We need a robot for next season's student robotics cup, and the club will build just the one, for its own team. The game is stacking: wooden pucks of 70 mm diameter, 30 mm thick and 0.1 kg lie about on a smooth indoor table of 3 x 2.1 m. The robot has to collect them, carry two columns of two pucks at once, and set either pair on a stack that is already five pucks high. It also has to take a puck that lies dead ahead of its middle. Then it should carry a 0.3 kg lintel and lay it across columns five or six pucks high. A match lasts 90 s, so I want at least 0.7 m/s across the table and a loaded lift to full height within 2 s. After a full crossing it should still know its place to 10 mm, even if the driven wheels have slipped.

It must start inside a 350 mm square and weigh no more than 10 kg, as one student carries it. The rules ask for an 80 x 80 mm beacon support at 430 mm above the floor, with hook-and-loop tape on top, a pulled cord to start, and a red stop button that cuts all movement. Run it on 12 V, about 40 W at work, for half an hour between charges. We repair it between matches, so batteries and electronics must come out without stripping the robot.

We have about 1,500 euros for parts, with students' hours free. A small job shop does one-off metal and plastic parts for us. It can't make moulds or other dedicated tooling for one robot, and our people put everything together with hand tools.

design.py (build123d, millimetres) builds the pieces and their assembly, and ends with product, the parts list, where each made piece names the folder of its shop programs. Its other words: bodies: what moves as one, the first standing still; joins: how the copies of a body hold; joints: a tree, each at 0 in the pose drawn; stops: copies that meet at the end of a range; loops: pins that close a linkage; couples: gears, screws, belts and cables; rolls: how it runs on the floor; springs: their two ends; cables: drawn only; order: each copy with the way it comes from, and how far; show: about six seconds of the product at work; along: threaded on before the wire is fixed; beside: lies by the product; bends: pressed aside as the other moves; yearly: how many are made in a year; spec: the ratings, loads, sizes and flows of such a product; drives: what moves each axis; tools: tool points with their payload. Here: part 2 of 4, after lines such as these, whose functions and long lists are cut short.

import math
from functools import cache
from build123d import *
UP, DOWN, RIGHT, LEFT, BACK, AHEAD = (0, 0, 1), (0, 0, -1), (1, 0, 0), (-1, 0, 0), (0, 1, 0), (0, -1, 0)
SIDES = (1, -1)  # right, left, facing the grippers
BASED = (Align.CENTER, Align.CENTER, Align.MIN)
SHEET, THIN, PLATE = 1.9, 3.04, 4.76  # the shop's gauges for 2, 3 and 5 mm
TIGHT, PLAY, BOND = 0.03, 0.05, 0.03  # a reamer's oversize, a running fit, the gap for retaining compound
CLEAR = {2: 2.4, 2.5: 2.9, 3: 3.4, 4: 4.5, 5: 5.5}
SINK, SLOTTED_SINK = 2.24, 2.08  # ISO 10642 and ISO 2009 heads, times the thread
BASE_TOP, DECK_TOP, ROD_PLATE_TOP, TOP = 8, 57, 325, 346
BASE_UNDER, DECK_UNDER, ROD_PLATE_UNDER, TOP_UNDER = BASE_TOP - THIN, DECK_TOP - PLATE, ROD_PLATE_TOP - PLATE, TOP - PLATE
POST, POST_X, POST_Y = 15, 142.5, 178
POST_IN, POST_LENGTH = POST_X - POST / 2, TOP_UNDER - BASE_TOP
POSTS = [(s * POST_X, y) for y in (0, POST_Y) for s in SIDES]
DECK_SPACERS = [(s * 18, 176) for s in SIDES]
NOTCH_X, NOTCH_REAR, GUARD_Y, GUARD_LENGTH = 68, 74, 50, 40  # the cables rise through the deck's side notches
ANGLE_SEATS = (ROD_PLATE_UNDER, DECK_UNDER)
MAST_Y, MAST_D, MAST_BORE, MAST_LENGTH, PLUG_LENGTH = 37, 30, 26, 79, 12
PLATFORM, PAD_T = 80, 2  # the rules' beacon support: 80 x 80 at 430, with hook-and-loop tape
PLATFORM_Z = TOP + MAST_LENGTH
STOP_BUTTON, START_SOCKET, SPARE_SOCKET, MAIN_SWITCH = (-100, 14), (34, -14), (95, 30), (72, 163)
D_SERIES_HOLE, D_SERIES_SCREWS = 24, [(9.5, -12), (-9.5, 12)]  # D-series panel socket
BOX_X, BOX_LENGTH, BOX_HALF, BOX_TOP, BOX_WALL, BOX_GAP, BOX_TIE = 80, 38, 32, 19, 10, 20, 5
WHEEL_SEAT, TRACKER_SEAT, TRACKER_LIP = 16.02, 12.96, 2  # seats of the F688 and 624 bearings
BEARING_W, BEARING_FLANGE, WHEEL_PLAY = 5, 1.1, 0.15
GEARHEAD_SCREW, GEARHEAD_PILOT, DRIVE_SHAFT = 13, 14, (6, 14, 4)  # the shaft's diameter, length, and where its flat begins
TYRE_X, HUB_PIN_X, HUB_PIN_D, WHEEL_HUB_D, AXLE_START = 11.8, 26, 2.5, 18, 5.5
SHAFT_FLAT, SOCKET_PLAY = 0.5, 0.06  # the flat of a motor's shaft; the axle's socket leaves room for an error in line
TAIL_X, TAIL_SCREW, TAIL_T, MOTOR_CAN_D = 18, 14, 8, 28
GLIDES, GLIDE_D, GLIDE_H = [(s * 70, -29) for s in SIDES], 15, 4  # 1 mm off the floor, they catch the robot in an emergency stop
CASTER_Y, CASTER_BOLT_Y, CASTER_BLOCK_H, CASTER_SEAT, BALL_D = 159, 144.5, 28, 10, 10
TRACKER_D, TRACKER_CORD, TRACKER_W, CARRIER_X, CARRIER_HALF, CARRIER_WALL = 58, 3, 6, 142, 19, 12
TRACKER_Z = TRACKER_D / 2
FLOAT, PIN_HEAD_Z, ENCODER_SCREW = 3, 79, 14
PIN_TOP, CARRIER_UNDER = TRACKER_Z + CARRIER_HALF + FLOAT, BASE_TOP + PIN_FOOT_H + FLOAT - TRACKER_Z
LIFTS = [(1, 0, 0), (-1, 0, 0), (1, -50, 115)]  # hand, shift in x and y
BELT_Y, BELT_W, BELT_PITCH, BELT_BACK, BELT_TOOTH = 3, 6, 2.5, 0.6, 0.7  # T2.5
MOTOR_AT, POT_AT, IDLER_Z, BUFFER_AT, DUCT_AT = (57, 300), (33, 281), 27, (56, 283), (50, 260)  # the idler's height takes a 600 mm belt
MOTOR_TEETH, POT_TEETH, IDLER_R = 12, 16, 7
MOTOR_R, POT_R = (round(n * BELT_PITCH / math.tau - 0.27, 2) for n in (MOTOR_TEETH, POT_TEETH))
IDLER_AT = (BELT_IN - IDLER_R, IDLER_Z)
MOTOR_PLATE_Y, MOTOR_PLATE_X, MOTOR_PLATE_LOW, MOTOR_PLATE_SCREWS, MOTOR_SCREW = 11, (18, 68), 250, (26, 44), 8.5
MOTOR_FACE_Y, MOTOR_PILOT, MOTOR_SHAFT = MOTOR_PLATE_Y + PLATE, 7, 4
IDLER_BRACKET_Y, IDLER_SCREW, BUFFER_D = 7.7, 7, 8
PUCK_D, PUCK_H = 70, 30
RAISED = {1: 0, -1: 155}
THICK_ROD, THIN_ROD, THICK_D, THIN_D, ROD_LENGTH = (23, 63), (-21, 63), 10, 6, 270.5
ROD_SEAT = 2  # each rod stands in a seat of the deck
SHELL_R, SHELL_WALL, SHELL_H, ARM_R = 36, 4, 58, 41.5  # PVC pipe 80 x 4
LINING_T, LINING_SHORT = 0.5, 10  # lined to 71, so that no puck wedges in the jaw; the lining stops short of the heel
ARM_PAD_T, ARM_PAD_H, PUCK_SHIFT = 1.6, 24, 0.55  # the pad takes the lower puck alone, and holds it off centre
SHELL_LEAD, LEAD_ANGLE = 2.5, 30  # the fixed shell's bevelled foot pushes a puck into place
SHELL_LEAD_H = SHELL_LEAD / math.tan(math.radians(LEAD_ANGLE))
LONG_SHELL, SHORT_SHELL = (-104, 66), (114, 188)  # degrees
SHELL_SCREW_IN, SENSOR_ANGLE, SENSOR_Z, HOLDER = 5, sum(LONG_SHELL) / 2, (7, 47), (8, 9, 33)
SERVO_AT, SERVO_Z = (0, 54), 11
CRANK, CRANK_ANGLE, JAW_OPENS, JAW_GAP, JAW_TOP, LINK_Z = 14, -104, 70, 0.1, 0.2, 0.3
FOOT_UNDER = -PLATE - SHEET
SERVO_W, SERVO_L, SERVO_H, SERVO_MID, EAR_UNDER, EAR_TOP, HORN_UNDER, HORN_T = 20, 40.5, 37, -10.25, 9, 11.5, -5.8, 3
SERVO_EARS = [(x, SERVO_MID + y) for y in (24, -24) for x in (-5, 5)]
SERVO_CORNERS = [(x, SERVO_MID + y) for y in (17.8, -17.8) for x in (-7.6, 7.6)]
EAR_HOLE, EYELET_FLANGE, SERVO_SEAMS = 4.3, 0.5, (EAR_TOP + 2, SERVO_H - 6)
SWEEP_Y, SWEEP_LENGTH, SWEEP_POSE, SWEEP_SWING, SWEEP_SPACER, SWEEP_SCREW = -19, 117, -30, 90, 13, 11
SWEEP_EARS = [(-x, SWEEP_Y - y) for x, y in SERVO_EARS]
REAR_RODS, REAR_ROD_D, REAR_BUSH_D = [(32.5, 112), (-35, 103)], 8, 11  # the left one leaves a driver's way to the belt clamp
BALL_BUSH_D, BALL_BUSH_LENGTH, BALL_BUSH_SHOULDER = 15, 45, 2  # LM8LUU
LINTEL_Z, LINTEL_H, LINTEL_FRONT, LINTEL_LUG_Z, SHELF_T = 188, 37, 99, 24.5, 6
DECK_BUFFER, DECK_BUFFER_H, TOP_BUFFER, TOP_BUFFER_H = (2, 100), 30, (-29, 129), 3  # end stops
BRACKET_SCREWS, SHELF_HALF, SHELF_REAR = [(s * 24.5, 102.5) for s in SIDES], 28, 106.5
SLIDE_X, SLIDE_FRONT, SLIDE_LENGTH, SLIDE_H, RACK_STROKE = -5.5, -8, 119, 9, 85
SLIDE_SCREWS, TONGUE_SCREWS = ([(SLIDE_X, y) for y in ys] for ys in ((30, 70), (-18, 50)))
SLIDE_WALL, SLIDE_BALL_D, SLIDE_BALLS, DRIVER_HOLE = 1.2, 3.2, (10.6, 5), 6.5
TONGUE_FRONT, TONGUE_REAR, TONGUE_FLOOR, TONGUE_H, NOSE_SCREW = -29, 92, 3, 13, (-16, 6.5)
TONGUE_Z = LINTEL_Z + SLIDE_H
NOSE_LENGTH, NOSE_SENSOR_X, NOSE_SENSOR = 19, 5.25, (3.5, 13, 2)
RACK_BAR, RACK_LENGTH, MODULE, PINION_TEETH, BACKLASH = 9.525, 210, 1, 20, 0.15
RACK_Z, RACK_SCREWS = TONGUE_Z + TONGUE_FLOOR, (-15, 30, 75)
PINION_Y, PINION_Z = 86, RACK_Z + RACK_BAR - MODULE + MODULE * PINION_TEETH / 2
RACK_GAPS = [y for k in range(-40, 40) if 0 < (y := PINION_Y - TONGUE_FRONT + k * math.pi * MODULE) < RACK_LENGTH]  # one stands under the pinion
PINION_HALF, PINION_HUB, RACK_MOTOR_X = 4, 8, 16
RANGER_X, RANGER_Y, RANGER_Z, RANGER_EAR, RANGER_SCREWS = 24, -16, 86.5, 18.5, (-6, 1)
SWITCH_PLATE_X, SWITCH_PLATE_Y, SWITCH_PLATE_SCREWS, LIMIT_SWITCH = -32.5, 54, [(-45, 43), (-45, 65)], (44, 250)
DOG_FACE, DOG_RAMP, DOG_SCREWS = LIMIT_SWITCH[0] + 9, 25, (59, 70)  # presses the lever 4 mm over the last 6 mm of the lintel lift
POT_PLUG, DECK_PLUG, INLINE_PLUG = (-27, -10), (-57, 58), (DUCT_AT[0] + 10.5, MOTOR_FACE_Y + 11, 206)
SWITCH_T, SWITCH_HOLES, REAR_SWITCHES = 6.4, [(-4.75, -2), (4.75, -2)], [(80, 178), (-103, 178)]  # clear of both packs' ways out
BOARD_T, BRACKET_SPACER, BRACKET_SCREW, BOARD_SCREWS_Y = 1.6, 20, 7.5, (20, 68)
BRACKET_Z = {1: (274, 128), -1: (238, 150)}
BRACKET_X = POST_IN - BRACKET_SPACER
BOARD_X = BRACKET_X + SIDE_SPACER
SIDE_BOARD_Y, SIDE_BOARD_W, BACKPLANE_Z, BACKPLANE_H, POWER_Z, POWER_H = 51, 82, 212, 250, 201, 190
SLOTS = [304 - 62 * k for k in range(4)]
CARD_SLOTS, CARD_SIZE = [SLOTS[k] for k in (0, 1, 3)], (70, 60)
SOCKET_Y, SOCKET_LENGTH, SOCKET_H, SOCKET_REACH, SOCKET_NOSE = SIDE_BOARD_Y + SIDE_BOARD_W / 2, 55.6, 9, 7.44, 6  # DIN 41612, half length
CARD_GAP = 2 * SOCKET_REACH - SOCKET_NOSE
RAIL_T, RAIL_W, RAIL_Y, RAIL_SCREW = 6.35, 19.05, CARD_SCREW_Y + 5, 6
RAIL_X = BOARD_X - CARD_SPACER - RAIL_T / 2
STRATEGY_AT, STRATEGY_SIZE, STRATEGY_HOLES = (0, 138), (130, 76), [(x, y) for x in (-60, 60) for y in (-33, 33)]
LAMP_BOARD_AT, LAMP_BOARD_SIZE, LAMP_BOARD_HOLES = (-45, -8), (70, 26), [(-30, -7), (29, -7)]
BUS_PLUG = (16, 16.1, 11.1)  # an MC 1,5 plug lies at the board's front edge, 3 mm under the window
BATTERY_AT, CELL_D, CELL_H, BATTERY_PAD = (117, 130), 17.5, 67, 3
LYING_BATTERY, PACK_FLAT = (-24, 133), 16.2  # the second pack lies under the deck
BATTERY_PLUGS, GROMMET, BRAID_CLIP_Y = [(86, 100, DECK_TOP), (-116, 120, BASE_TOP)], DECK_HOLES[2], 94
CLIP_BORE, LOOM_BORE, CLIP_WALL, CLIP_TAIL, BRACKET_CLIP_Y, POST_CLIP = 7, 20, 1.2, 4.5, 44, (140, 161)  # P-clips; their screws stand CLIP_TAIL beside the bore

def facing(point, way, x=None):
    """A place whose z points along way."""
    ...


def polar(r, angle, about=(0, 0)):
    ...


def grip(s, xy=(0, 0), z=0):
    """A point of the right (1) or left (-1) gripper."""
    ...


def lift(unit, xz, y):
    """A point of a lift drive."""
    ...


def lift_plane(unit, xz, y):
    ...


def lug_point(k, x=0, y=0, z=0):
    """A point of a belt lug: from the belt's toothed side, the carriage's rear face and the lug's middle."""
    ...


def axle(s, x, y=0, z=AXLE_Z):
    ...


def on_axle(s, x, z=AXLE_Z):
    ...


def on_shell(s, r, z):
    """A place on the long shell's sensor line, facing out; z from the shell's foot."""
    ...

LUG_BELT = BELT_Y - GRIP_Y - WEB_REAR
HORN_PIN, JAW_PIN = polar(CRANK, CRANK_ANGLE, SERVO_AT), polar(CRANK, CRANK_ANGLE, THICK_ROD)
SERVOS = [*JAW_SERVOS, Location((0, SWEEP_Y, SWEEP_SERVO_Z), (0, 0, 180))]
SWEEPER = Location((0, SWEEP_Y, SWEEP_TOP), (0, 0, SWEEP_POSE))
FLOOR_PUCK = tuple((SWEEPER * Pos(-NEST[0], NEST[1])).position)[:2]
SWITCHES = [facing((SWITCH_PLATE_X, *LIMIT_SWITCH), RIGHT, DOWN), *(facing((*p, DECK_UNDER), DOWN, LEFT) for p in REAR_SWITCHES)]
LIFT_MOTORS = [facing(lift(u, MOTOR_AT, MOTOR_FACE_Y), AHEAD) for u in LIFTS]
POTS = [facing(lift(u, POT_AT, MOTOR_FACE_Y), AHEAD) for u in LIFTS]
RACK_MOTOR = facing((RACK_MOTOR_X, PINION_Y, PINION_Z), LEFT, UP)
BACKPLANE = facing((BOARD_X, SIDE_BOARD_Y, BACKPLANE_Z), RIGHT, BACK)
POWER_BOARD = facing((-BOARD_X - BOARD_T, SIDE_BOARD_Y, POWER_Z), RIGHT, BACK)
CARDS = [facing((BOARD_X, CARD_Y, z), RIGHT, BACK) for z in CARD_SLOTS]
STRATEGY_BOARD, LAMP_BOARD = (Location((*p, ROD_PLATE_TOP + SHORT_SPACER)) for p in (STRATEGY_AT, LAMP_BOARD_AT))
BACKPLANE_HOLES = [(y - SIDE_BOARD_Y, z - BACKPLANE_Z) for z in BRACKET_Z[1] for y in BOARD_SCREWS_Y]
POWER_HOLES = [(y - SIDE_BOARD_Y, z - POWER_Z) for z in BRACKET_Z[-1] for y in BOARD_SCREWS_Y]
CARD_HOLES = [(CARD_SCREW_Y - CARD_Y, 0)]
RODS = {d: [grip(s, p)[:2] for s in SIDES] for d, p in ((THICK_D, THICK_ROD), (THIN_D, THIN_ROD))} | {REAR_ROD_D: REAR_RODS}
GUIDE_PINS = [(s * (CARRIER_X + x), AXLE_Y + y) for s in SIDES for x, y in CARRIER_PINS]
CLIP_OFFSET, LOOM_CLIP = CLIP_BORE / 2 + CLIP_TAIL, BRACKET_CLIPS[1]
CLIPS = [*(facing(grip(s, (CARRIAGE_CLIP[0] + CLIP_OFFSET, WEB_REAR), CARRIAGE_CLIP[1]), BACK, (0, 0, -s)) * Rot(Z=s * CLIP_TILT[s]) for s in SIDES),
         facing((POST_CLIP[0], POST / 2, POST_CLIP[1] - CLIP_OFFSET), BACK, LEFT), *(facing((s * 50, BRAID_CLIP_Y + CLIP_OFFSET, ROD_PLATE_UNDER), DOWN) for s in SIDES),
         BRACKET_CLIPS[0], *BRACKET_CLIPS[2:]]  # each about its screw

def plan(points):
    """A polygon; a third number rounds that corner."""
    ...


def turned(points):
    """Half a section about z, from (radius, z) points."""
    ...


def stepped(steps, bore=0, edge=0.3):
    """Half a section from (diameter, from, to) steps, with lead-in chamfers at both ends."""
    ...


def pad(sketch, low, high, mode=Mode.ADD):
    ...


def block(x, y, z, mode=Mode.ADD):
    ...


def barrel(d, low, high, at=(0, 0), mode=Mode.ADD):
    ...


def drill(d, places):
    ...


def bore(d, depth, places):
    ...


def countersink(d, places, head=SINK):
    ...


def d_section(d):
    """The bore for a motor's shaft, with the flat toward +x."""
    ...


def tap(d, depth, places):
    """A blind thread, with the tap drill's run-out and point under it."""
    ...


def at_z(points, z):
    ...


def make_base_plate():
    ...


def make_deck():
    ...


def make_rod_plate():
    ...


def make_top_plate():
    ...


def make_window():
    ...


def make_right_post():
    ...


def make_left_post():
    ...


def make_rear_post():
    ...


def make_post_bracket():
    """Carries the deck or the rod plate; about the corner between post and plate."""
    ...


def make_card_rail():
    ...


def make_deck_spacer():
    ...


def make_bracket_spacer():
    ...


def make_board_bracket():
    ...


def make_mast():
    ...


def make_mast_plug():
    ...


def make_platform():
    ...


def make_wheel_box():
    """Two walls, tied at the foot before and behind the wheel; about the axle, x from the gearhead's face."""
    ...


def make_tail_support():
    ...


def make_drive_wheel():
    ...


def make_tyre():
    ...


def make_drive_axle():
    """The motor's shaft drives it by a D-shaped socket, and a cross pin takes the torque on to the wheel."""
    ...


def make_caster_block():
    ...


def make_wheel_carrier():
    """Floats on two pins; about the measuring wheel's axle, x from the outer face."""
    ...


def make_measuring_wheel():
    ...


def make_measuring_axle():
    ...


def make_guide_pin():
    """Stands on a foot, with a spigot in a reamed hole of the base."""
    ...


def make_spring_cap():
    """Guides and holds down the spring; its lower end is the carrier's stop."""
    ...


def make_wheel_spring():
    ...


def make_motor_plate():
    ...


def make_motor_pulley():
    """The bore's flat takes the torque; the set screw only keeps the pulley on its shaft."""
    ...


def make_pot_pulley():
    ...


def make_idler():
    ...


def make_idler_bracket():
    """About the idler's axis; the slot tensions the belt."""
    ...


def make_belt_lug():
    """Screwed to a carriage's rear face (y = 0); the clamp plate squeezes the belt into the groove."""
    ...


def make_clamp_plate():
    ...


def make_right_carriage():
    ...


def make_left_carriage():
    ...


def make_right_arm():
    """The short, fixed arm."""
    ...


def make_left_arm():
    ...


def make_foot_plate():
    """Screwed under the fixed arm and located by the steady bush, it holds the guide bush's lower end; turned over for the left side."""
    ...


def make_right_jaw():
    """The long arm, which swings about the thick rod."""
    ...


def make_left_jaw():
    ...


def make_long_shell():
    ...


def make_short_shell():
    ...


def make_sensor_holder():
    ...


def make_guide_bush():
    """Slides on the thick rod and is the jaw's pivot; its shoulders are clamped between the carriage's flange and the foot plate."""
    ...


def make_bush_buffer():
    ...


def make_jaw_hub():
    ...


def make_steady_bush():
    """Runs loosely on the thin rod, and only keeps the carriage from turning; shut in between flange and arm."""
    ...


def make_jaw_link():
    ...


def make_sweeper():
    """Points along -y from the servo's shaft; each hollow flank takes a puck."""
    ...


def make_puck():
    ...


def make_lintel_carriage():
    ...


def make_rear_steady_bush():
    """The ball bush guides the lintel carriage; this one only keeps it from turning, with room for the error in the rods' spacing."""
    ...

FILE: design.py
def make_rack_bracket():
    """The slide's shelf, with an upright for the rack motor; z from the shelf's top."""
    motor = facing((RACK_MOTOR_X, PINION_Y, PINION_Z - LINTEL_Z), RIGHT)
    with BuildPart() as bracket:
        pad(plan([(-19, 20), (RACK_MOTOR_X, 20), (RACK_MOTOR_X, 97, 8), (SHELF_HALF, 97), (SHELF_HALF, SHELF_REAR), (-SHELF_HALF, SHELF_REAR), (-SHELF_HALF, 54), (-19, 54, 8)]), -SHELF_T, 0)
        block((RACK_MOTOR_X - 6, RACK_MOTOR_X), (PINION_Y - 12.5, PINION_Y + 12.5), (0, PINION_Z - LINTEL_Z + 8))
        drill(CLEAR[3], [*BRACKET_SCREWS, *(motor * Pos(k * MOTOR_SCREW, 0) for k in SIDES)])
        drill(3, SLIDE_SCREWS)
        drill(DRIVER_HOLE, TONGUE_SCREWS[1:])
        drill(MOTOR_PILOT + TIGHT, [motor])  # fixes the pinion's mesh
        tap(3, 7, [facing((-SHELF_HALF, y, -SHELF_T / 2), LEFT) for y in DOG_SCREWS])
    return bracket.part


def make_switch_dog():
    """A 35 degree ramp for the limit switch's lever; its slots set how far the lever goes in. Drawn in y and z, from the shelf's top."""
    rear, foot = DOG_SCREWS[1] + 6, -SHELF_T / 2
    with BuildPart() as dog:
        with BuildSketch():
            add(plan([(DOG_FACE, foot - 5, 1), (rear, foot - 5, 1), (rear, foot + 5), (DOG_FACE + 8, DOG_RAMP + 8), (DOG_FACE + 5.5, DOG_RAMP + 8), (DOG_FACE, DOG_RAMP)]))
            with Locations(*((y, foot) for y in DOG_SCREWS)):
                SlotCenterToCenter(2, CLEAR[3], mode=Mode.SUBTRACT)
        extrude(amount=THIN)
    return dog.part


def make_tongue():
    with BuildPart() as tongue:
        block((-26, 6), (TONGUE_FRONT, TONGUE_REAR), (0, TONGUE_FLOOR))
        block((-26, -12), (TONGUE_FRONT, TONGUE_REAR), (0, TONGUE_H))
        drill(3, TONGUE_SCREWS)
        countersink(3, [facing((0, y, 0), DOWN) for y in RACK_SCREWS])
        tap(3, 8, [facing((NOSE_SCREW[0], TONGUE_FRONT, NOSE_SCREW[1]), AHEAD)])
    return tongue.part


def make_nose():
    """Pushes the lintel; about its screw, z forward."""
    with BuildPart() as nose:
        pad(plan([(-4.5, -9, 2), (7, -9, 2), (7, 6.5, 2), (-4.5, 6.5, 2)]), 0, NOSE_LENGTH)
        block((NOSE_SENSOR_X - NOSE_SENSOR[0] / 2, 7), (-9, 6.5), (NOSE_LENGTH - NOSE_SENSOR[2], NOSE_LENGTH), Mode.SUBTRACT)  # the sensor lies flush
        drill(CLEAR[3], [(0, 0)])
        bore(6, 15, [(0, 0, NOSE_LENGTH)])
    return nose.part


def make_rack():
    """Along y from its front end."""
    pitch, lean, line = math.pi * MODULE, math.tan(math.radians(20)), RACK_BAR - MODULE
    gap = pitch / 4 + BACKLASH / 2
    with BuildPart() as rack:
        block((-RACK_BAR / 2, RACK_BAR / 2), (0, RACK_LENGTH), (0, RACK_BAR))
        with BuildSketch(Plane.YZ):
            with Locations(*((y, line) for y in RACK_GAPS)):
                Polygon((-gap + 1.25 * lean, -1.25), (gap - 1.25 * lean, -1.25), (gap + 1.25 * lean, 1.25), (-gap - 1.25 * lean, 1.25), align=None)
        extrude(amount=RACK_BAR, both=True, mode=Mode.SUBTRACT)
        tap(3, 4, [facing((0, y - TONGUE_FRONT, 0), DOWN) for y in RACK_SCREWS])
    return rack.part


def make_pinion():
    r = MODULE * PINION_TEETH / 2
    base, root, tip = r * math.cos(math.radians(20)), r - 1.25 * MODULE, r + MODULE
    involute = lambda radius: math.tan(a := math.acos(base / radius)) - a
    half = lambda radius: math.degrees((math.pi * MODULE / 2 - BACKLASH) / (2 * r) + involute(r) - involute(max(radius, base)))
    with BuildPart() as pinion:
        with BuildSketch(Plane.XY.offset(-PINION_HALF)):
            with BuildLine():
                for k in range(PINION_TEETH):
                    a, step = 360 * k / PINION_TEETH, 360 / PINION_TEETH
                    for side in SIDES:
                        Line(polar(root, a + side * half(base)), polar(base, a + side * half(base)))
                        ThreePointArc(*(polar(q, a + side * half(q)) for q in (base, r, tip)))
                    ThreePointArc(*(polar(tip, a + side * half(tip)) for side in (-1, 0, 1)))
                    ThreePointArc(*(polar(root, a + turn) for turn in (half(base), step / 2, step - half(base))))
            make_face()
        extrude(amount=2 * PINION_HALF)
        barrel(13, -PINION_HUB, -PINION_HALF)
        pad(d_section(MOTOR_SHAFT + TIGHT), -PINION_HUB, PINION_HALF, Mode.SUBTRACT)
        bore(2, 5.5, [facing((6.5, 0, -PINION_HUB + 2), RIGHT)])
    return pinion.part


# ---------------------------------------------------------------- sheet brackets and boards
BEND_R = 2.5
RANGER_BRACKET, SWITCH_PLATE = (18, 21, 57), (36, 19, 106)  # width, foot, upright


def sheet_angle(width, foot, upright):
    """The foot lies on z = 0 and points along +y; the upright's outer face is y = 0."""
    section = plan([(0, upright), (0, 0, BEND_R + SHEET), (foot, 0), (foot, SHEET), (SHEET, SHEET, BEND_R), (SHEET, upright)])
    with BuildPart() as angle:
        extrude(Plane.YZ * section, amount=width / 2, both=True)
    return angle.part


def make_ranger_bracket():
    with BuildPart() as bracket:
        add(sheet_angle(*RANGER_BRACKET))
        drill(CLEAR[3], [(0, y - RANGER_Y) for y in RANGER_SCREWS])
        drill(CLEAR[3], [facing((0, 0, RANGER_Z - DECK_TOP + k * RANGER_EAR), AHEAD) for k in SIDES])
    return bracket.part


def make_switch_plate():
    with BuildPart() as plate:
        add(sheet_angle(*SWITCH_PLATE))
        drill(CLEAR[3], [(SWITCH_PLATE_Y - y, SWITCH_PLATE_X - x) for x, y in SWITCH_PLATE_SCREWS])
        drill(CLEAR[2], [facing((SWITCH_PLATE_Y - LIMIT_SWITCH[0] - y, 0, ROD_PLATE_UNDER - LIMIT_SWITCH[1] + x), AHEAD) for x, y in SWITCH_HOLES])
    return plate.part


def board(size, holes, edge=0, slots=()):
    """Card connectors stand at the right (1) or left (-1) edge, on the two fixing holes of DIN 41612."""
    with BuildPart() as blank:
        Box(*size, BOARD_T, align=BASED)
        drill(3.2, holes)
        for y in slots:
            drill(2.85, [(edge * (size[0] / 2 - 2.76), y + k * 24.13) for k in SIDES])
    return blank.part


def make_backplane():
    return board((SIDE_BOARD_W, BACKPLANE_H), BACKPLANE_HOLES, 1, [z - BACKPLANE_Z for z in SLOTS])


def make_axis_card():
    return board(CARD_SIZE, CARD_HOLES, -1, [0])


def make_power_board():
    return board((SIDE_BOARD_W, POWER_H), POWER_HOLES)


def make_strategy_board():
    return board(STRATEGY_SIZE, STRATEGY_HOLES)


def make_lamp_board():
    return board(LAMP_BOARD_SIZE, LAMP_BOARD_HOLES)


# ---------------------------------------------------------------- bought parts
HEADS = {"ISO4762": {2: (3.8, 2), 2.5: (4.5, 2.5), 3: (5.5, 3), 4: (7, 4)}, "ISO7045": {2: (4, 1.6), 2.5: (5, 2.1), 3: (5.6, 2.4), 4: (8, 3.1), 5: (9.5, 3.7)},
         "ISO7380": {2.5: (4.7, 1.4), 3: (5.7, 1.65), 4: (7.6, 2.2), 5: (9.5, 2.75)}, "ISO4017": {4: (7, 2.8)}, "ISO1207": {4: (7, 2.6)}}
NUTS = {2: (4, 1.6), 3: (5.5, 2.4), 4: (7, 3.2), 5: (8, 4.7), 6.35: (8, 1.6), 9.525: (12.7, 2.3)}


def hexagon(flats):
    return plan([polar(flats / math.sqrt(3), 60 * k) for k in range(6)])


@cache
def make_screw(standard, d, length):
    across, high = HEADS.get(standard, {}).get(d, ((SLOTTED_SINK if standard == "ISO2009" else SINK) * d, 0))
    with BuildPart() as screw:
        barrel(d, -length, 0)
        if standard in ("ISO10642", "ISO2009"):
            revolve(turned([(0, 0), (across / 2, 0), (0, -across / 2)]), Axis.Z)
        elif standard == "ISO4017":
            pad(hexagon(across), 0, high)
        elif high:
            revolve(turned([(0, 0), (across / 2, 0), (across / 2, high, high * (0.1 if standard in ("ISO4762", "ISO1207") else 0.7)), (0, high)]), Axis.Z)
        if standard == "ISO7045":
            for x, y in ((0.5 * d, 0.1 * d), (0.1 * d, 0.5 * d)):
                block((-x, x), (-y, y), (0.4 * high, high), Mode.SUBTRACT)
        elif standard in ("ISO1207", "ISO2009"):
            block((-across, across), (-0.6, 0.6), (high - 1.2, high), Mode.SUBTRACT)
        elif standard != "ISO4017":
            pad(hexagon({"ISO4762": 0.8, "ISO4026": 0.47}.get(standard, 0.64) * d), high - 0.45 * d, high, Mode.SUBTRACT)
    return screw.part


def make_stud(d, length):
    with BuildPart() as stud:
        barrel(d, -length, 0)
    return stud.part


def make_shoulder_screw(shoulder, long, d, thread, head):
    with BuildPart() as screw:
        barrel(d, -thread, 0)
        barrel(shoulder - 0.02, 0, long)
        barrel(shoulder + 2, long, long + head)
        pad(hexagon(shoulder / 2), long + 0.2 * head, long + head, Mode.SUBTRACT)
    return screw.part


@cache
def make_nut(d):
    with BuildPart() as nut:
        pad(hexagon(NUTS[d][0]), 0, NUTS[d][1])
        drill(d, [(0, 0)])
    return nut.part


def make_ring(outside, inside, high):
    with BuildPart() as ring:
        barrel(outside, 0, high)
        drill(inside, [(0, 0)])
    return ring.part


def make_flanged_ring(outside, inside, high, flange, thick):
    """The flange lies on z = 0."""
    with BuildPart() as ring:
        barrel(outside, 0, high)
        barrel(flange, 0, thick)
        drill(inside, [(0, 0)])
    return ring.part


def make_spring_pin():
    with BuildPart() as pin:
        revolve(stepped([(HUB_PIN_D, -WHEEL_HUB_D / 2, WHEEL_HUB_D / 2)], 1.5, 0.2), Axis.Z)
    return pin.part


def make_glide():
    with BuildPart() as glide:
        with BuildSketch(Plane.XZ):
            with BuildLine():
                Polyline((0, GLIDE_H), (0, 0), (GLIDE_D / 2, 0), (GLIDE_D / 2, GLIDE_H - 1))
                TangentArc((0, GLIDE_H), (GLIDE_D / 2, GLIDE_H - 1), tangent=(1, 0))
            make_face()
        revolve(axis=Axis.Z)
    return glide.part


def make_hex_spacer():
    with BuildPart() as spacer:
        pad(hexagon(7), 0, BRACKET_SPACER)
        drill(3.2, [(0, 0)])
    return spacer.part


def make_rod(d, thread):
    with BuildPart() as rod:
        revolve(stepped([(d, 0, ROD_LENGTH)], edge=0.5), Axis.Z)
        bore(thread, 10, [facing((0, 0, 0), DOWN)])
    return rod.part


def make_buffer(d, high, thread=0):
    with BuildPart() as buffer:
        barrel(d, 0, high)
        if thread:
            barrel(thread, -4.5, 0)
    return buffer.part


def make_gearmotor(cans, pilot, shaft, screws):
    """The shaft points along +z from the gearhead's face; cans: (diameter, length) from there back."""
    with BuildPart() as motor:
        z = 0
        for d, length in cans:
            barrel(d, z - length, z)
            z -= length
        barrel(pilot, 0, 2)
        bore(shaft + PLAY, 10, [(0, 0, 2)])
        bore(3, 7, screws)
    return motor.part


def make_motor_shaft(d, length, flat_from=6):
    with BuildPart() as shaft:
        barrel(d, -7.95, length)
        block((d / 2 - SHAFT_FLAT, d), (-d, d), (flat_from, length), Mode.SUBTRACT)
    return shaft.part


def make_potentiometer():
    with BuildPart() as pot:
        barrel(22, -19, 0)
        barrel(9.525, 0, 8)
        bore(6.35 + PLAY, 14, [(0, 0, 8)])
    return pot.part


def make_pot_shaft():
    with BuildPart() as shaft:
        barrel(6.35, -5.95, 22)
        block((-0.4, 0.4), (-4, 4), (21, 22), Mode.SUBTRACT)
    return shaft.part


def make_belt():
    """Round the three wheels, with its teeth on the free runs."""
    wheels = [(MOTOR_AT, MOTOR_R), (POT_AT, POT_R), (IDLER_AT, IDLER_R + BELT_TOOTH)]
    pairs = list(zip(wheels, wheels[1:] + wheels[:1]))
    normals = [math.degrees(math.atan2(b[1] - a[1], b[0] - a[0]) - math.acos((ra - rb) / math.dist(a, b))) for (a, ra), (b, rb) in pairs]

    def loop(grow):
        with BuildSketch() as sketch:
            with BuildLine():
                for ((a, ra), (b, rb)), out, before in zip(pairs, normals, normals[-1:] + normals):
                    ThreePointArc(*(polar(ra + grow, before + f * ((out - before) % 360), a) for f in (0, 0.5, 1)))
                    Line(polar(ra + grow, out, a), polar(rb + grow, out, b))
            make_face()
        return sketch.sketch

    teeth = []
    for ((a, ra), (b, rb)), out in zip(pairs, normals):
        start = polar(ra, out, a)
        count = int(math.dist(start, polar(rb, out, b)) / BELT_PITCH)
        teeth += [Location((*polar(k * BELT_PITCH, out + 90, start), 0), out + 90) for k in range(2, count - 1)]
    with BuildPart() as belt:
        with BuildSketch():
            add(loop(BELT_BACK))
            add(loop(0), mode=Mode.SUBTRACT)
            with Locations(*teeth):
                Polygon((-0.75, -0.1), (0.75, -0.1), (0.5, BELT_TOOTH), (-0.5, BELT_TOOTH), align=None)
            with Locations(Location((*IDLER_AT, 0), -90)):
                add(plan([polar(r, a) for r, angles in ((IDLER_R + 0.02, range(-80, 81, 10)), (IDLER_R + BELT_TOOTH + 0.2, range(80, -81, -10))) for a in angles]))
        extrude(amount=BELT_W / 2, both=True)
    return belt.part


def make_servo():
    with BuildPart() as case:
        for width, length, low, high in ((SERVO_W, SERVO_L, 0, SERVO_H), (18, 53.4, EAR_UNDER, EAR_TOP)):
            with BuildSketch(Plane.XY.offset(low)):
                with Locations((0, SERVO_MID)):
                    RectangleRounded(width, length, 1.5)
            extrude(amount=high - low)
        for z in SERVO_SEAMS:
            with BuildSketch(Plane.XY.offset(z)):
                with Locations((0, SERVO_MID)):
                    Rectangle(SERVO_W + 1, SERVO_L + 1)
                    RectangleRounded(SERVO_W - 0.6, SERVO_L - 0.6, 1.2, mode=Mode.SUBTRACT)
            extrude(amount=0.4, mode=Mode.SUBTRACT)
        end = SERVO_MID + SERVO_L / 2
        block((-2.5, 2.5), (end, end + 2), (SERVO_H - 5, SERVO_H - 1))  # the lead's boot
        barrel(13, -1.5, 0)
        bore(6 + PLAY, 8, [facing((0, 0, -1.5), DOWN)])
        drill(EAR_HOLE, SERVO_EARS)
        with Locations(*((x, y + math.copysign(3, y), EAR_UNDER) for x, y in SERVO_EARS)):
            Box(1.3, 3, EAR_TOP - EAR_UNDER, align=BASED, mode=Mode.SUBTRACT)
        bore(4.2, 0.8, at_z(SERVO_CORNERS, SERVO_H))
        bore(2, 10, at_z(SERVO_CORNERS, SERVO_H))
    return case.part


def make_servo_shaft():
    with BuildPart() as shaft:
        barrel(6, HORN_UNDER + 1, 6.45)
        bore(3, 7, [facing((0, 0, HORN_UNDER + 1), DOWN)])
    return shaft.part


def make_horn(disc):
    """On the servo's 25-tooth spline: a disc, or an arm along +x."""
    with BuildPart() as horn:
        with BuildSketch(Plane.XY.offset(HORN_UNDER)):
            Circle(15) if disc else SlotCenterPoint((CRANK / 2, 0), (0, 0), 7)
        extrude(amount=HORN_T)
        barrel(10, HORN_UNDER, -1.7)
        bore(6, -1.7 - HORN_UNDER - 1, [(0, 0, -1.7)])
        drill(3.2, [(0, 0)])
        drill(*((2.7, [(k * SWEEP_SCREW, 0) for k in SIDES]) if disc else (3, [(CRANK, 0)])))
    return horn.part


def make_encoder():
    with BuildPart() as case:
        barrel(22, -10, 0)
        with BuildSketch():
            SlotCenterToCenter(2 * ENCODER_SCREW, 5, rotation=90)
        extrude(amount=-2)
        bore(18, 7.7, [(0, 0, -0.8)])
        bore(10, 0.8, [(0, 0)])
        drill(2.2, [(0, k * ENCODER_SCREW) for k in SIDES])
    return case.part


def make_code_wheel():
    with BuildPart() as wheel:
        barrel(8, -7, -1.3)
        barrel(17.8, -5, -4.4)
        drill(4, [(0, 0)])
    return wheel.part


def make_o_ring():
    """As it lies in its groove, stretched 4 per cent."""
    with BuildPart() as ring:
        Torus((TRACKER_D - TRACKER_CORD) / 2, TRACKER_CORD / 2)
    return ring.part


def make_ball():
    with BuildPart() as ball:
        Sphere(BALL_D / 2)
    return ball.part


def make_caster():
    seat = BASE_TOP + CASTER_SEAT - BALL_D / 2
    with BuildPart() as cup:
        barrel(14, -2.5, seat)
        barrel(5, seat, seat + 25)
        Sphere(BALL_D / 2 + PLAY, mode=Mode.SUBTRACT)
    return cup.part


def ball_rows(d, front, rear):
    with BuildPart() as rows:
        with Locations(*(facing((s * SLIDE_BALLS[0], front, SLIDE_BALLS[1]), BACK) for s in SIDES)):
            Cylinder(d / 2, rear - front, align=BASED)
    return rows.part


def make_slide_rail():
    wall, rear = SLIDE_WALL, SLIDE_LENGTH - 2
    with BuildPart() as rail:
        block((-13.5, 13.5), (0, SLIDE_LENGTH), (0, 8))
        block((wall - 13.3, 13.3 - wall), (0, SLIDE_LENGTH), (wall, 8 - wall), Mode.SUBTRACT)
        block((-11, 11), (0, SLIDE_LENGTH), (wall, 8), Mode.SUBTRACT)
        add(ball_rows(SLIDE_BALL_D, 1, rear - RACK_STROKE - 1))
        block((-6, 6), (rear, rear + wall), (wall, 6))
        block((-6, 6), (rear - RACK_STROKE - 2 * wall, rear - RACK_STROKE - wall), (wall, 4.5))
        drill(CLEAR[3], [(0, y - SLIDE_FRONT) for _, y in SLIDE_SCREWS])
        drill(DRIVER_HOLE, [(0, TONGUE_SCREWS[1][1] - SLIDE_FRONT)])
    return rail.part


def make_slide_runner():
    """The moving channel, open side down, with a raceway in each wall."""
    wall, front, rear = SLIDE_WALL, TONGUE_FRONT - SLIDE_FRONT + 1, SLIDE_LENGTH - 2
    with BuildPart() as runner:
        block((-9.6, 9.6), (front, rear), (3, SLIDE_H))
        block((wall - 9.6, 9.6 - wall), (front, rear), (3, SLIDE_H - wall), Mode.SUBTRACT)
        add(ball_rows(SLIDE_BALL_D + PLAY, front, rear), mode=Mode.SUBTRACT)
        block((-6, 6), (rear - wall, rear), (3.2, SLIDE_H - wall))
        drill(CLEAR[3], [(0, y - SLIDE_FRONT) for _, y in TONGUE_SCREWS])
        drill(DRIVER_HOLE, [(0, y - SLIDE_FRONT) for _, y in SLIDE_SCREWS])
    return runner.part


def make_duct():
    """Flexible finger duct, 20 mm; it hangs from its screw, with the spine's face on y = 0."""
    with BuildPart() as duct:
        block((-8, 8), (0, 1.5), (-142, 8))
        with BuildSketch(Plane.XY.offset(-16)) as finger:
            with Locations((0, 11)):
                RectangleRounded(21, 22, 7)
                RectangleRounded(18.4, 19, 5.7, mode=Mode.SUBTRACT)
            with Locations((0, 22)):
                Rectangle(2, 6, mode=Mode.SUBTRACT)
        for k in range(11):
            extrude(finger.sketch.moved(Location((0, 0, -12.2 * k))), amount=-4)
        with BuildSketch(Plane.XZ):
            with Locations((0, -48), (0, -98)):
                SlotOverall(11, 4.5, rotation=90)
            Circle(CLEAR[5] / 2)
        extrude(amount=-1.5, mode=Mode.SUBTRACT)
    return duct.part


def make_microswitch():
    with BuildPart() as switch:
        Box(20, 10, SWITCH_T, align=BASED)
        for x in (-8, 0, 8):
            block((x - 0.3, x + 0.3), (-8, -5), (2.2, 4.2))
        drill(2.3, SWITCH_HOLES)
    return switch.part


def make_switch_lever():
    with BuildPart() as lever:
        pad(plan([(-9, 5), (-7.5, 5), (14, 12.7), (14, 13), (-7.5, 5.3), (-9, 5.3)]), 1.2, SWITCH_T - 1.2)
    return lever.part


def make_ranger():
    """Infrared rangefinder: looks along +z, long side along x."""
    with BuildPart() as ranger:
        block((-14.75, 14.75), (-6.5, 6.5), (0, 7))
        block((-14.75, 14.75), (-4, 4.4), (7, 13))
        with BuildSketch():
            SlotCenterToCenter(2 * RANGER_EAR, 7.5)
        extrude(amount=1.5)
        bore(6, 1, [(x, 0.2, 13) for x in (-10, 9)])
        drill(3.2, [(k * RANGER_EAR, 0) for k in SIDES])
    return ranger.part


def make_puck_sensor():
    """Reflective sensor in a round body, with its leads bent along the holder."""
    with BuildPart() as sensor:
        barrel(6.9, -SHELL_WALL + 0.5, 1.5)
        block((-2.5, 2.5), (-2.5, 2.5), (1.5, 4))
    return sensor.part


def make_terminal():
    """Three-way terminal block with a threaded foot."""
    with BuildPart() as terminal:
        block((-6, 6), (-5, 5), (0, 14))
        block((-8, 8), (-5, 5), (14, 23))
        bore(3, 5, [(x, 0, 23) for x in (-5, 0, 5)])
        bore(3, 8, [facing((0, 0, 0), DOWN)])
    return terminal.part


def make_inline_plug():
    """Two-pole plug in the right lift motor's leads."""
    with BuildPart() as plug:
        block((2, 17), (-4, 4), (0, 16))
        block((0, 2), (-3, 3), (2, 22))
        for x in (3.5, 10.5):
            block((x, x + 5.5), (-2.8, 2.8), (16, 25))
        bore(3, 6, [(x, 0, 25) for x in (6.25, 13.25)])
    return plug.part


def make_stop_button():
    with BuildPart() as button:
        revolve(turned([(0, -16), (11, -16), (11, 0), (14, 0), (14, 2), (19, 2, 1.5), (19, 8, 3), (13, 10), (0, 10)]), Axis.Z)
        with BuildSketch(Plane.XY.offset(2)):
            with PolarLocations(19, 48):
                Circle(0.5)
        extrude(amount=8, mode=Mode.SUBTRACT)
    return button.part


def make_main_switch():
    with BuildPart() as switch:
        block((-4, 4), (-6.5, 6.5), (-10, 0))
        for y in (-4.7, 0, 4.7):
            block((-1, 1), (y - 0.4, y + 0.4), (-14, -10))
        barrel(6.35, 0, 9)
        barrel(2.9, 9, 27)
    return switch.part


def make_switch_cap():
    with BuildPart() as cap:
        revolve(turned([(1.45, 17), (2.2, 17), (2.2, 30, 2), (0, 30), (0, 27), (1.45, 27)]), Axis.Z)
    return cap.part


def make_stop_contact():
    with BuildPart() as contact:
        barrel(28, -14, 0)
        block((-15, 15), (-8, 8), (-43, -14))
        bore(22, 11.5, [(0, 0)])
    return contact.part


def make_start_socket():
    with BuildPart() as socket:
        with BuildSketch():
            RectangleRounded(26, 31, 2)
        extrude(amount=2.2)
        barrel(23.6, -14, 0)
        barrel(13, -24, -14)
        bore(21, 4, [(0, 0, 2.2)])
        bore(6.4, 20, [(0, 0, 2.2)])
        countersink(3, at_z(D_SERIES_SCREWS, 2.2))
    return socket.part


def make_card_socket():
    with BuildPart() as socket:
        block((-10, SOCKET_REACH - SOCKET_NOSE), (-SOCKET_LENGTH / 2, SOCKET_LENGTH / 2), (0, SOCKET_H))
        block((0, SOCKET_REACH), (-22, 22), (2, 7))
    return socket.part


def make_card_plug():
    with BuildPart() as plug:
        block((CARD_GAP - SOCKET_REACH, CARD_GAP + 6), (-SOCKET_LENGTH / 2, SOCKET_LENGTH / 2), (0, SOCKET_H))
        block((0, SOCKET_REACH), (-22, 22), (2, 7), Mode.SUBTRACT)
    return plug.part


def make_bus_plug():
    """Header and plug, mated; about the board's edge, the wires come from -y."""
    width, length, high = BUS_PLUG
    poles = [3.81 * (k - 1.5) for k in range(4)]
    with BuildPart() as plug:
        block((-width / 2, width / 2), (0, 9.2), (0, 7.25))
        block((-width / 2, width / 2), (6.5 - length, 0), (0, high))
        bore(2.8, 3, [(x, -5, high) for x in poles])
        bore(2.8, 4, [facing((x, 6.5 - length, 4), AHEAD) for x in poles])
    return plug.part

def make_battery():
    """Ten 4/3A cells in shrink sleeve, six in the outer row."""
    cells = [(7.2, CELL_D * (k - 2.5)) for k in range(6)] + [(-7.4, CELL_D * (k - 2)) for k in range(4)]
    with BuildPart() as pack:
        with BuildSketch():
            with Locations(*cells):
                Circle(CELL_D / 2)
            add(plan([(15.2, -44), (15.2, 44), (1.5, 49.5), (-PACK_FLAT, 19), (-PACK_FLAT, -37), (3, -50.5)]))
        extrude(amount=CELL_H)
    return pack.part


def make_pad(width, length, high):
    with BuildPart() as tape:
        Box(width, length, high, align=BASED)
    return tape.part


def lining(low, high, section):
    """Rubber sheet inside a shell, between two angles about the shell's middle."""
    with BuildPart() as sheet:
        revolve(Rot(0, 0, low) * turned(section), Axis.Z, high - low)
    return sheet.part


def make_jaw_lining(s):
    half = (LONG_SHELL[1] - LONG_SHELL[0]) / 2 - 1
    with BuildPart() as sheet:
        add(lining(*sorted((-s * half, s * (half - LINING_SHORT))), [(SHELL_R - LINING_T, 0), (SHELL_R, 0), (SHELL_R, SHELL_H), (SHELL_R - LINING_T, SHELL_H)]))
        bore(7, 2, [facing((SHELL_R, 0, z), RIGHT) for z in SENSOR_Z])
    return sheet.part


def make_arm_pad():
    """Its lower edge is skived, in line with the shell's bevel."""
    half, inside = (SHORT_SHELL[1] - SHORT_SHELL[0]) / 2 - 3, SHELL_R - ARM_PAD_T
    return lining(-half, half, [(SHELL_R, SHELL_LEAD_H), (SHELL_R, ARM_PAD_H), (inside, ARM_PAD_H), (inside, SHELL_LEAD_H * (1 + ARM_PAD_T / SHELL_LEAD))])


def make_cable_clip(inside):
    """A P-clip, about its screw; the cable runs along x."""
    offset, axis = inside / 2 + CLIP_TAIL, inside / 2 + CLIP_WALL
    with BuildPart() as clip:
        with BuildSketch(Plane.YZ):
            with Locations((offset, axis)):
                Circle(axis)
            with Locations((-3.5, 0)):
                Rectangle(offset + 3.5, CLIP_WALL, align=(Align.MIN, Align.MIN))
            with Locations((offset, axis)):
                Circle(inside / 2, mode=Mode.SUBTRACT)
        extrude(amount=4, both=True)
        bore(CLEAR[3], CLIP_WALL, [(0, 0, CLIP_WALL)])
    return clip.part


def make_edge_guard():
    """About the edge that it covers; the plate lies toward -x."""
    with BuildPart() as guard:
        pad(plan([(-4, -1), (1.2, -1, 1), (1.2, PLATE + 1, 1), (-4, PLATE + 1), (-4, PLATE), (0, PLATE), (0, 0), (-4, 0)]), -GUARD_LENGTH / 2, GUARD_LENGTH / 2)
    return guard.part


def make_grommet():
    with BuildPart() as grommet:
        revolve(stepped([(13.2, -1.5, 0), (12, 0, PLATE), (15, PLATE, PLATE + 1.5)], 8, 0.6), Axis.Z)
    return grommet.part


def make_edge_tape():
    with BuildPart() as tape:
        with BuildSketch(Plane.XY.offset(-1.2)):
            RectangleRounded(PLATFORM + 2.4, PLATFORM + 2.4, 2)
        extrude(amount=THIN + PAD_T + 2)
        chamfer(tape.edges().filter_by(Axis.Z, reverse=True), 1)
        Box(PLATFORM - 8, PLATFORM - 8, 20, mode=Mode.SUBTRACT)
        Box(PLATFORM, PLATFORM, THIN, align=BASED, mode=Mode.SUBTRACT)
    return tape.part


if __name__ == "__main__":
    LINK_ANGLE = math.degrees(math.atan2(THICK_ROD[1] - SERVO_AT[1], THICK_ROD[0] - SERVO_AT[0]))
    turn = lambda s, angle: (0, 0, angle if s > 0 else 180 - angle)
    up = lambda points, z: [facing((*p, z), UP) for p in points]
    down = lambda points, z: [facing((*p, z), DOWN) for p in points]
    radial = lambda r, z: facing((r, 0, z), RIGHT)
    copies = lambda piece, places: [place * piece for place in places]
    cap, pan, button, sunk, grub = (lambda d, length, kind=kind: make_screw(kind, d, length) for kind in ("ISO4762", "ISO7045", "ISO7380", "ISO10642", "ISO4026"))
    small_motor = lambda *cans: make_gearmotor([(25, 21), (24.4, 31), *cans], MOTOR_PILOT, MOTOR_SHAFT, [(0, k * MOTOR_SCREW) for k in SIDES])
    motor_pulleys, pot_pulleys = ([facing(lift(u, at, BELT_Y), AHEAD) for u in LIFTS] for at in (MOTOR_AT, POT_AT))
    pinion = facing((0, PINION_Y, PINION_Z), LEFT, UP)
    ranger = facing((RANGER_X, RANGER_Y, RANGER_Z), AHEAD, UP)
    angles = [*((s, 0, z) for s in SIDES for z in ANGLE_SEATS), (-1, POST_Y, DECK_UNDER)]
    brackets = [(s, z) for s in SIDES for z in BRACKET_Z[s]]
    bracket_screws = [(s, z + k * BRACKET_SCREW) for s, z in brackets for k in SIDES]
    side_holes = [facing((s * BOARD_X, y, z), (s, 0, 0)) for s, z in brackets for y in BOARD_SCREWS_Y]
    card_holes = [place * Pos(*CARD_HOLES[0]) for place in CARDS]
    wheel_bearings = [on_axle(s, BOX_X + x) * Rot(flip, 0, 0) for s in SIDES for x, flip in ((BOX_WALL + BEARING_FLANGE, 180), (BOX_WALL + BOX_GAP - BEARING_FLANGE, 0))]
    tracker_bearings = [on_axle(s, CARRIER_X - x, TRACKER_Z) for s in SIDES for x in (TRACKER_LIP + 5, TRACKER_LIP + 10)]
    trackers = [on_axle(s, CARRIER_X + 1 + TRACKER_W / 2, TRACKER_Z) for s in SIDES]
    encoders = [on_axle(s, CARRIER_X - CARRIER_WALL, TRACKER_Z) for s in SIDES]
    casters = [Location((s * POST_X, CASTER_Y, BALL_D / 2)) for s in SIDES]
    slide = Location((SLIDE_X, SLIDE_FRONT, LINTEL_Z))
    nose = facing((NOSE_SCREW[0], TONGUE_FRONT, TONGUE_Z + NOSE_SCREW[1]), AHEAD)
    jaw_shells = [Location(grip(s, z=JAW_TOP - PLATE - SHELL_H), turn(s, sum(LONG_SHELL) / 2)) for s in SIDES]
    arm_shells = [Location(grip(s, z=-PLATE - SHELL_H), turn(s, sum(SHORT_SHELL) / 2)) for s in SIDES]
    held = polar(-PUCK_SHIFT, sum(SHORT_SHELL) / 2)
    ears = [place * Pos(*p, EAR_UNDER - EYELET_FLANGE) for place, count in zip(SERVOS, (2, 2, 4)) for p in SERVO_EARS[:count]]
    main_switch = Location((*MAIN_SWITCH, ROD_PLATE_UNDER))
    assembly = Compound(children=[
        Location((0, 0, BASE_UNDER)) * make_base_plate(),  # Base plate-1
        Location((0, 0, DECK_UNDER)) * make_deck(),  # Deck-1
        Location((0, 0, ROD_PLATE_UNDER)) * make_rod_plate(),  # Rod plate-1
        Location((0, 0, TOP_UNDER)) * make_top_plate(),  # Top plate-1
        Location((0, 0, TOP)) * make_window(),  # Window-1
        Location((*POSTS[0], BASE_TOP)) * make_right_post(),  # Right post-1
        Location((*POSTS[1], BASE_TOP), (0, 0, 180)) * make_left_post(),  # Left post-1
        *copies(make_rear_post(), [Location((*p, BASE_TOP), turn(s, 0)) for s, p in zip(SIDES, POSTS[2:])]),  # Rear post
        *copies(make_post_bracket(), [facing((s * POST_IN, y, z), DOWN, (-s, 0, 0)) for s, y, z in angles]),  # Post bracket
        Location((RAIL_X, RAIL_Y, DECK_TOP)) * make_card_rail(),  # Card rail-1
        *copies(make_deck_spacer(), up(DECK_SPACERS, BASE_TOP)),  # Deck spacer
        *copies(make_hex_spacer(), [facing((s * BRACKET_X, 0, BRACKET_Z[s][0] + k * BRACKET_SCREW), (s, 0, 0), UP) for s in SIDES for k in SIDES]),  # Hex spacer
        *copies(make_bracket_spacer(), [facing((s * BRACKET_X, 0, BRACKET_Z[s][1] + k * BRACKET_SCREW), (s, 0, 0)) for s in SIDES for k in SIDES]),  # Bracket spacer
        *copies(make_board_bracket(), [facing((s * (BRACKET_X - THIN), 0, z), (s, 0, 0), BACK) for s, z in brackets]),  # Board bracket
        Location((0, MAST_Y, TOP)) * make_mast(),  # Mast-1
        *copies(make_mast_plug(), [Location((0, MAST_Y, z)) for z in (TOP, PLATFORM_Z - PLUG_LENGTH)]),  # Mast plug
        Location((0, MAST_Y, PLATFORM_Z)) * make_platform(),  # Platform-1
        Location((0, MAST_Y, PLATFORM_Z + THIN)) * make_pad(PLATFORM - 8, PLATFORM - 8, PAD_T),  # Beacon pad-1
        Location((0, MAST_Y, PLATFORM_Z)) * make_edge_tape(),  # Edge tape-1
        Location((*STOP_BUTTON, TOP)) * make_stop_button(),  # Stop button-1
        Location((*STOP_BUTTON, TOP_UNDER)) * make_stop_contact(),  # Stop contact-1
        Location((*START_SOCKET, ROD_PLATE_TOP)) * make_start_socket(),  # Start socket-1
        main_switch * make_main_switch(),  # Main switch-1
        main_switch * make_switch_cap(),  # Main switch cap-1
        main_switch * Pos(0, 0, PLATE) * make_nut(6.35),  # Main switch nut-1
        *copies(make_wheel_box(), [facing(axle(s, BOX_X), UP, (s, 0, 0)) for s in SIDES]),  # Wheel box
        *copies(make_tail_support(), [facing(axle(s, TAIL_X), RIGHT, BACK) for s in SIDES]),  # Tail support
        *copies(make_gearmotor([(32, 28), (MOTOR_CAN_D, 42), (26, 8)], GEARHEAD_PILOT - TIGHT, DRIVE_SHAFT[0], [(0, k * GEARHEAD_SCREW) for k in SIDES]), [on_axle(s, BOX_X) for s in SIDES]),  # Drive motor
        *copies(make_motor_shaft(*DRIVE_SHAFT), [on_axle(s, BOX_X) for s in SIDES]),  # Drive motor shaft
        *copies(make_drive_wheel(), [on_axle(s, BOX_X) for s in SIDES]),  # Drive wheel
        *copies(make_drive_axle(), [on_axle(s, BOX_X) for s in SIDES]),  # Drive axle
        *copies(make_tyre(), [on_axle(s, BOX_X + TYRE_X) for s in SIDES]),  # Tyre
        *copies(make_flanged_ring(16, 10.7, BEARING_W, 18, BEARING_FLANGE), wheel_bearings),  # Wheel bearing outer ring
        *copies(make_ring(10.6, 8, BEARING_W), wheel_bearings),  # Wheel bearing inner ring
        *copies(make_caster_block(), up([(s * POST_X, CASTER_Y) for s in SIDES], BASE_TOP)),  # Caster block
        *copies(make_caster(), casters),  # Caster
        *copies(make_ball(), casters),  # Caster ball
        *copies(make_glide(), down(GLIDES, BASE_UNDER)),  # Glide
        *copies(make_wheel_carrier(), [facing(axle(s, CARRIER_X, 0, TRACKER_Z), UP, (s, 0, 0)) for s in SIDES]),  # Wheel carrier
        *copies(make_measuring_wheel(), trackers),  # Measuring wheel
        *copies(make_o_ring(), trackers),  # Measuring tyre
        *copies(make_measuring_axle(), [on_axle(s, CARRIER_X, TRACKER_Z) for s in SIDES]),  # Measuring axle
        *copies(make_ring(13, 7, 5), tracker_bearings),  # Measuring bearing outer ring
        *copies(make_ring(6.9, 4, 5), tracker_bearings),  # Measuring bearing inner ring
        *copies(make_encoder(), encoders),  # Encoder
        *copies(make_code_wheel(), encoders),  # Code wheel
        *copies(make_guide_pin(), up(GUIDE_PINS, BASE_TOP)),  # Guide pin
        *copies(make_spring_cap(), up(GUIDE_PINS, PIN_TOP)),  # Spring cap
        *copies(make_wheel_spring(), up(GUIDE_PINS, TRACKER_Z + CARRIER_HALF)),  # Wheel spring
        *copies(make_rod(THICK_D, 4), up(RODS[THICK_D], DECK_TOP - ROD_SEAT)),  # Thick rod
        *copies(make_rod(THIN_D, 3), up(RODS[THIN_D], DECK_TOP - ROD_SEAT)),  # Thin rod
        *copies(make_rod(REAR_ROD_D, 4), up(REAR_RODS, DECK_TOP - ROD_SEAT)),  # Rear rod
        *copies(make_motor_plate(), [lift_plane(u, (0, 0), MOTOR_PLATE_Y + PLATE / 2) for u in LIFTS]),  # Motor plate
        *copies(small_motor(), LIFT_MOTORS),  # Lift motor
        *copies(make_motor_shaft(MOTOR_SHAFT, 20), LIFT_MOTORS),  # Lift motor shaft
        *copies(make_motor_pulley(), motor_pulleys),  # Motor pulley
        *copies(make_potentiometer(), POTS),  # Potentiometer
        *copies(make_pot_shaft(), POTS),  # Potentiometer shaft
        *copies(make_nut(9.525), [place * Pos(0, 0, PLATE) for place in POTS]),  # Potentiometer nut
        *copies(make_pot_pulley(), pot_pulleys),  # Pot pulley
        *copies(make_idler(), [facing(lift(u, IDLER_AT, BELT_Y), AHEAD) for u in LIFTS]),  # Idler
        *copies(make_idler_bracket(), [facing(lift(u, IDLER_AT, IDLER_BRACKET_Y + PLATE / 2), AHEAD) for u in LIFTS]),  # Idler bracket
        *copies(make_shoulder_screw(6, 9.2, 4, 9, 3), [facing(lift(u, IDLER_AT, IDLER_BRACKET_Y), AHEAD) for u in LIFTS]),  # Idler pin
        *copies(make_belt(), [lift_plane(u, (0, 0), BELT_Y) for u in LIFTS]),  # Belt
        *copies(make_belt_lug(), [facing(lug_point(k), (0, 0, u[0]), (u[0], 0, 0)) for k, u in enumerate(LIFTS)]),  # Belt lug
        *copies(make_clamp_plate(), [facing(lug_point(k, 0, LUG_BELT), (-u[0], 0, 0), BACK) for k, u in enumerate(LIFTS)]),  # Clamp plate
        *copies(make_buffer(BUFFER_D, 7, 3), [facing(lift(u, BUFFER_AT, MOTOR_PLATE_Y), AHEAD) for u in LIFTS[:2]]),  # Lift buffer
        *copies(make_duct(), [Location(lift(u, DUCT_AT, MOTOR_FACE_Y)) for u in LIFTS[:2]]),  # Cable duct
        Location(grip(1)) * make_right_carriage(),  # Right carriage-1
        Location(grip(-1)) * make_left_carriage(),  # Left carriage-1
        Location(grip(1)) * make_right_arm(),  # Right arm-1
        Location(grip(-1)) * make_left_arm(),  # Left arm-1
        *copies(make_foot_plate(), [facing(grip(s, z=FOOT_UNDER + SHEET / 2), (0, 0, s), (s, 0, 0)) for s in SIDES]),  # Foot plate
        Location(grip(1, z=JAW_TOP)) * make_right_jaw(),  # Right jaw-1
        Location(grip(-1, z=JAW_TOP)) * make_left_jaw(),  # Left jaw-1
        *copies(make_long_shell(), jaw_shells),  # Jaw shell
        *copies(make_short_shell(), arm_shells),  # Arm shell
        jaw_shells[0] * make_jaw_lining(1),  # Right jaw lining-1
        jaw_shells[1] * make_jaw_lining(-1),  # Left jaw lining-1
        *copies(make_arm_pad(), arm_shells),  # Arm pad
        *copies(make_sensor_holder(), [on_shell(s, SHELL_R + SHELL_WALL, sum(SENSOR_Z) / 2) for s in SIDES]),  # Sensor holder
        *copies(make_puck_sensor(), [on_shell(s, SHELL_R + SHELL_WALL, z) for s in SIDES for z in SENSOR_Z]),  # Puck sensor
        *copies(make_guide_bush(), [Location(grip(s, THICK_ROD)) for s in SIDES]),  # Guide bush
        *copies(make_bush_buffer(), [Location(grip(s, THICK_ROD)) for s in SIDES]),  # Bush buffer
        *copies(make_jaw_hub(), [Location(grip(s, THICK_ROD)) for s in SIDES]),  # Jaw hub
        *copies(make_steady_bush(), [Location(grip(s, THIN_ROD)) for s in SIDES]),  # Steady bush
        *copies(make_jaw_link(), [Location(grip(s, HORN_PIN, LINK_Z), turn(s, LINK_ANGLE)) for s in SIDES]),  # Jaw link
        *copies(make_shoulder_screw(4, 5.2, 3, 3, 1.2), [facing(grip(s, HORN_PIN, SERVO_Z + HORN_UNDER), DOWN) for s in SIDES]),  # Horn pin
        *copies(make_shoulder_screw(4, 5.2, 3, 3, 1.2), [facing(grip(s, JAW_PIN, JAW_TOP), UP) for s in SIDES]),  # Jaw pin
        *copies(make_servo(), SERVOS),  # Servo
        *copies(make_servo_shaft(), SERVOS),  # Servo shaft
        *copies(make_flanged_ring(EAR_HOLE - 0.1, 2.6, 2.9, 5.2, EYELET_FLANGE), ears),  # Eyelet
        *copies(make_horn(False), [Location(grip(s, SERVO_AT, SERVO_Z), turn(s, CRANK_ANGLE)) for s in SIDES]),  # Jaw horn
        SWEEPER * Pos(0, 0, -HORN_UNDER) * make_horn(True),  # Sweeper horn-1
        SWEEPER * make_sweeper(),  # Sweeper-1
        *copies(make_ring(6, 2.7, SWEEP_SPACER), down(SWEEP_EARS, DECK_UNDER)),  # Servo spacer
        *copies(make_puck(), [Location((*grip(1, held)[:2], 0)), Location((*grip(1, held)[:2], PUCK_H)), Location((*grip(-1, held)[:2], RAISED[-1])), Location((*FLOOR_PUCK, 0))]),  # Puck
        Location((0, 0, LINTEL_Z)) * make_lintel_carriage(),  # Lintel carriage-1
        Location((*REAR_RODS[0], LINTEL_Z + BALL_BUSH_SHOULDER)) * make_ring(BALL_BUSH_D, REAR_ROD_D + TIGHT, BALL_BUSH_LENGTH),  # Rear bush-1
        Location((*REAR_RODS[1], LINTEL_Z)) * make_rear_steady_bush(),  # Rear steady bush-1
        Location((0, 0, LINTEL_Z)) * make_rack_bracket(),  # Rack bracket-1
        facing((-SHELF_HALF - THIN, 0, LINTEL_Z), RIGHT, BACK) * make_switch_dog(),  # Switch dog-1
        slide * make_slide_rail(),  # Slide rail-1
        slide * make_slide_runner(),  # Slide runner-1
        Location((0, 0, TONGUE_Z)) * make_tongue(),  # Tongue-1
        nose * make_nose(),  # Nose-1
        nose * Pos(NOSE_SENSOR_X, -1.25, NOSE_LENGTH - NOSE_SENSOR[2]) * make_pad(*NOSE_SENSOR),  # Nose sensor-1
        Location((0, TONGUE_FRONT, RACK_Z)) * make_rack(),  # Rack-1
        pinion * make_pinion(),  # Pinion-1
        RACK_MOTOR * small_motor((24, 8)),  # Rack motor-1
        RACK_MOTOR * make_motor_shaft(MOTOR_SHAFT, 20),  # Rack motor shaft-1
        Location((*DECK_BUFFER, DECK_TOP)) * make_buffer(15, DECK_BUFFER_H, 4),  # Deck buffer-1
        Location((*TOP_BUFFER, LINTEL_Z + LINTEL_H)) * make_buffer(8, TOP_BUFFER_H),  # Top buffer-1
        Location((RANGER_X, RANGER_Y, DECK_TOP)) * make_ranger_bracket(),  # Ranger bracket-1
        ranger * make_ranger(),  # Rangefinder-1
        ranger * Pos(0, 6.5, 3.5) * Rot(-90, 0, 0) * make_pad(10, 6, 7),  # Ranger plug-1
        facing((SWITCH_PLATE_X, SWITCH_PLATE_Y, ROD_PLATE_UNDER), DOWN, AHEAD) * make_switch_plate(),  # Switch plate-1
        *copies(make_microswitch(), SWITCHES),  # Microswitch
        *copies(make_switch_lever(), SWITCHES),  # Switch lever
        Location((*POT_PLUG, ROD_PLATE_UNDER), (180, 0, 0)) * make_terminal(),  # Terminal block-1
        Location((*DECK_PLUG, DECK_TOP), (0, 0, 90)) * make_terminal(),  # Terminal block-2
        Location(INLINE_PLUG) * make_inline_plug(),  # Inline plug-1
        *copies(make_pad(16, 24, 8), [Location(p) for p in BATTERY_PLUGS]),  # Battery plug
        Location((*GROMMET, DECK_UNDER)) * make_grommet(),  # Grommet-1
        *copies(make_cable_clip(CLIP_BORE), CLIPS),  # Cable clip
        LOOM_CLIP * make_cable_clip(LOOM_BORE),  # Loom clip-1
        *copies(make_edge_guard(), [facing((s * NOTCH_X, GUARD_Y, DECK_UNDER), (0, -s, 0), (s, 0, 0)) for s in SIDES]),  # Edge guard
        BACKPLANE * make_backplane(),  # Backplane-1
        POWER_BOARD * make_power_board(),  # Power board-1
        *copies(make_axis_card(), CARDS),  # Axis card
        STRATEGY_BOARD * make_strategy_board(),  # Strategy board-1
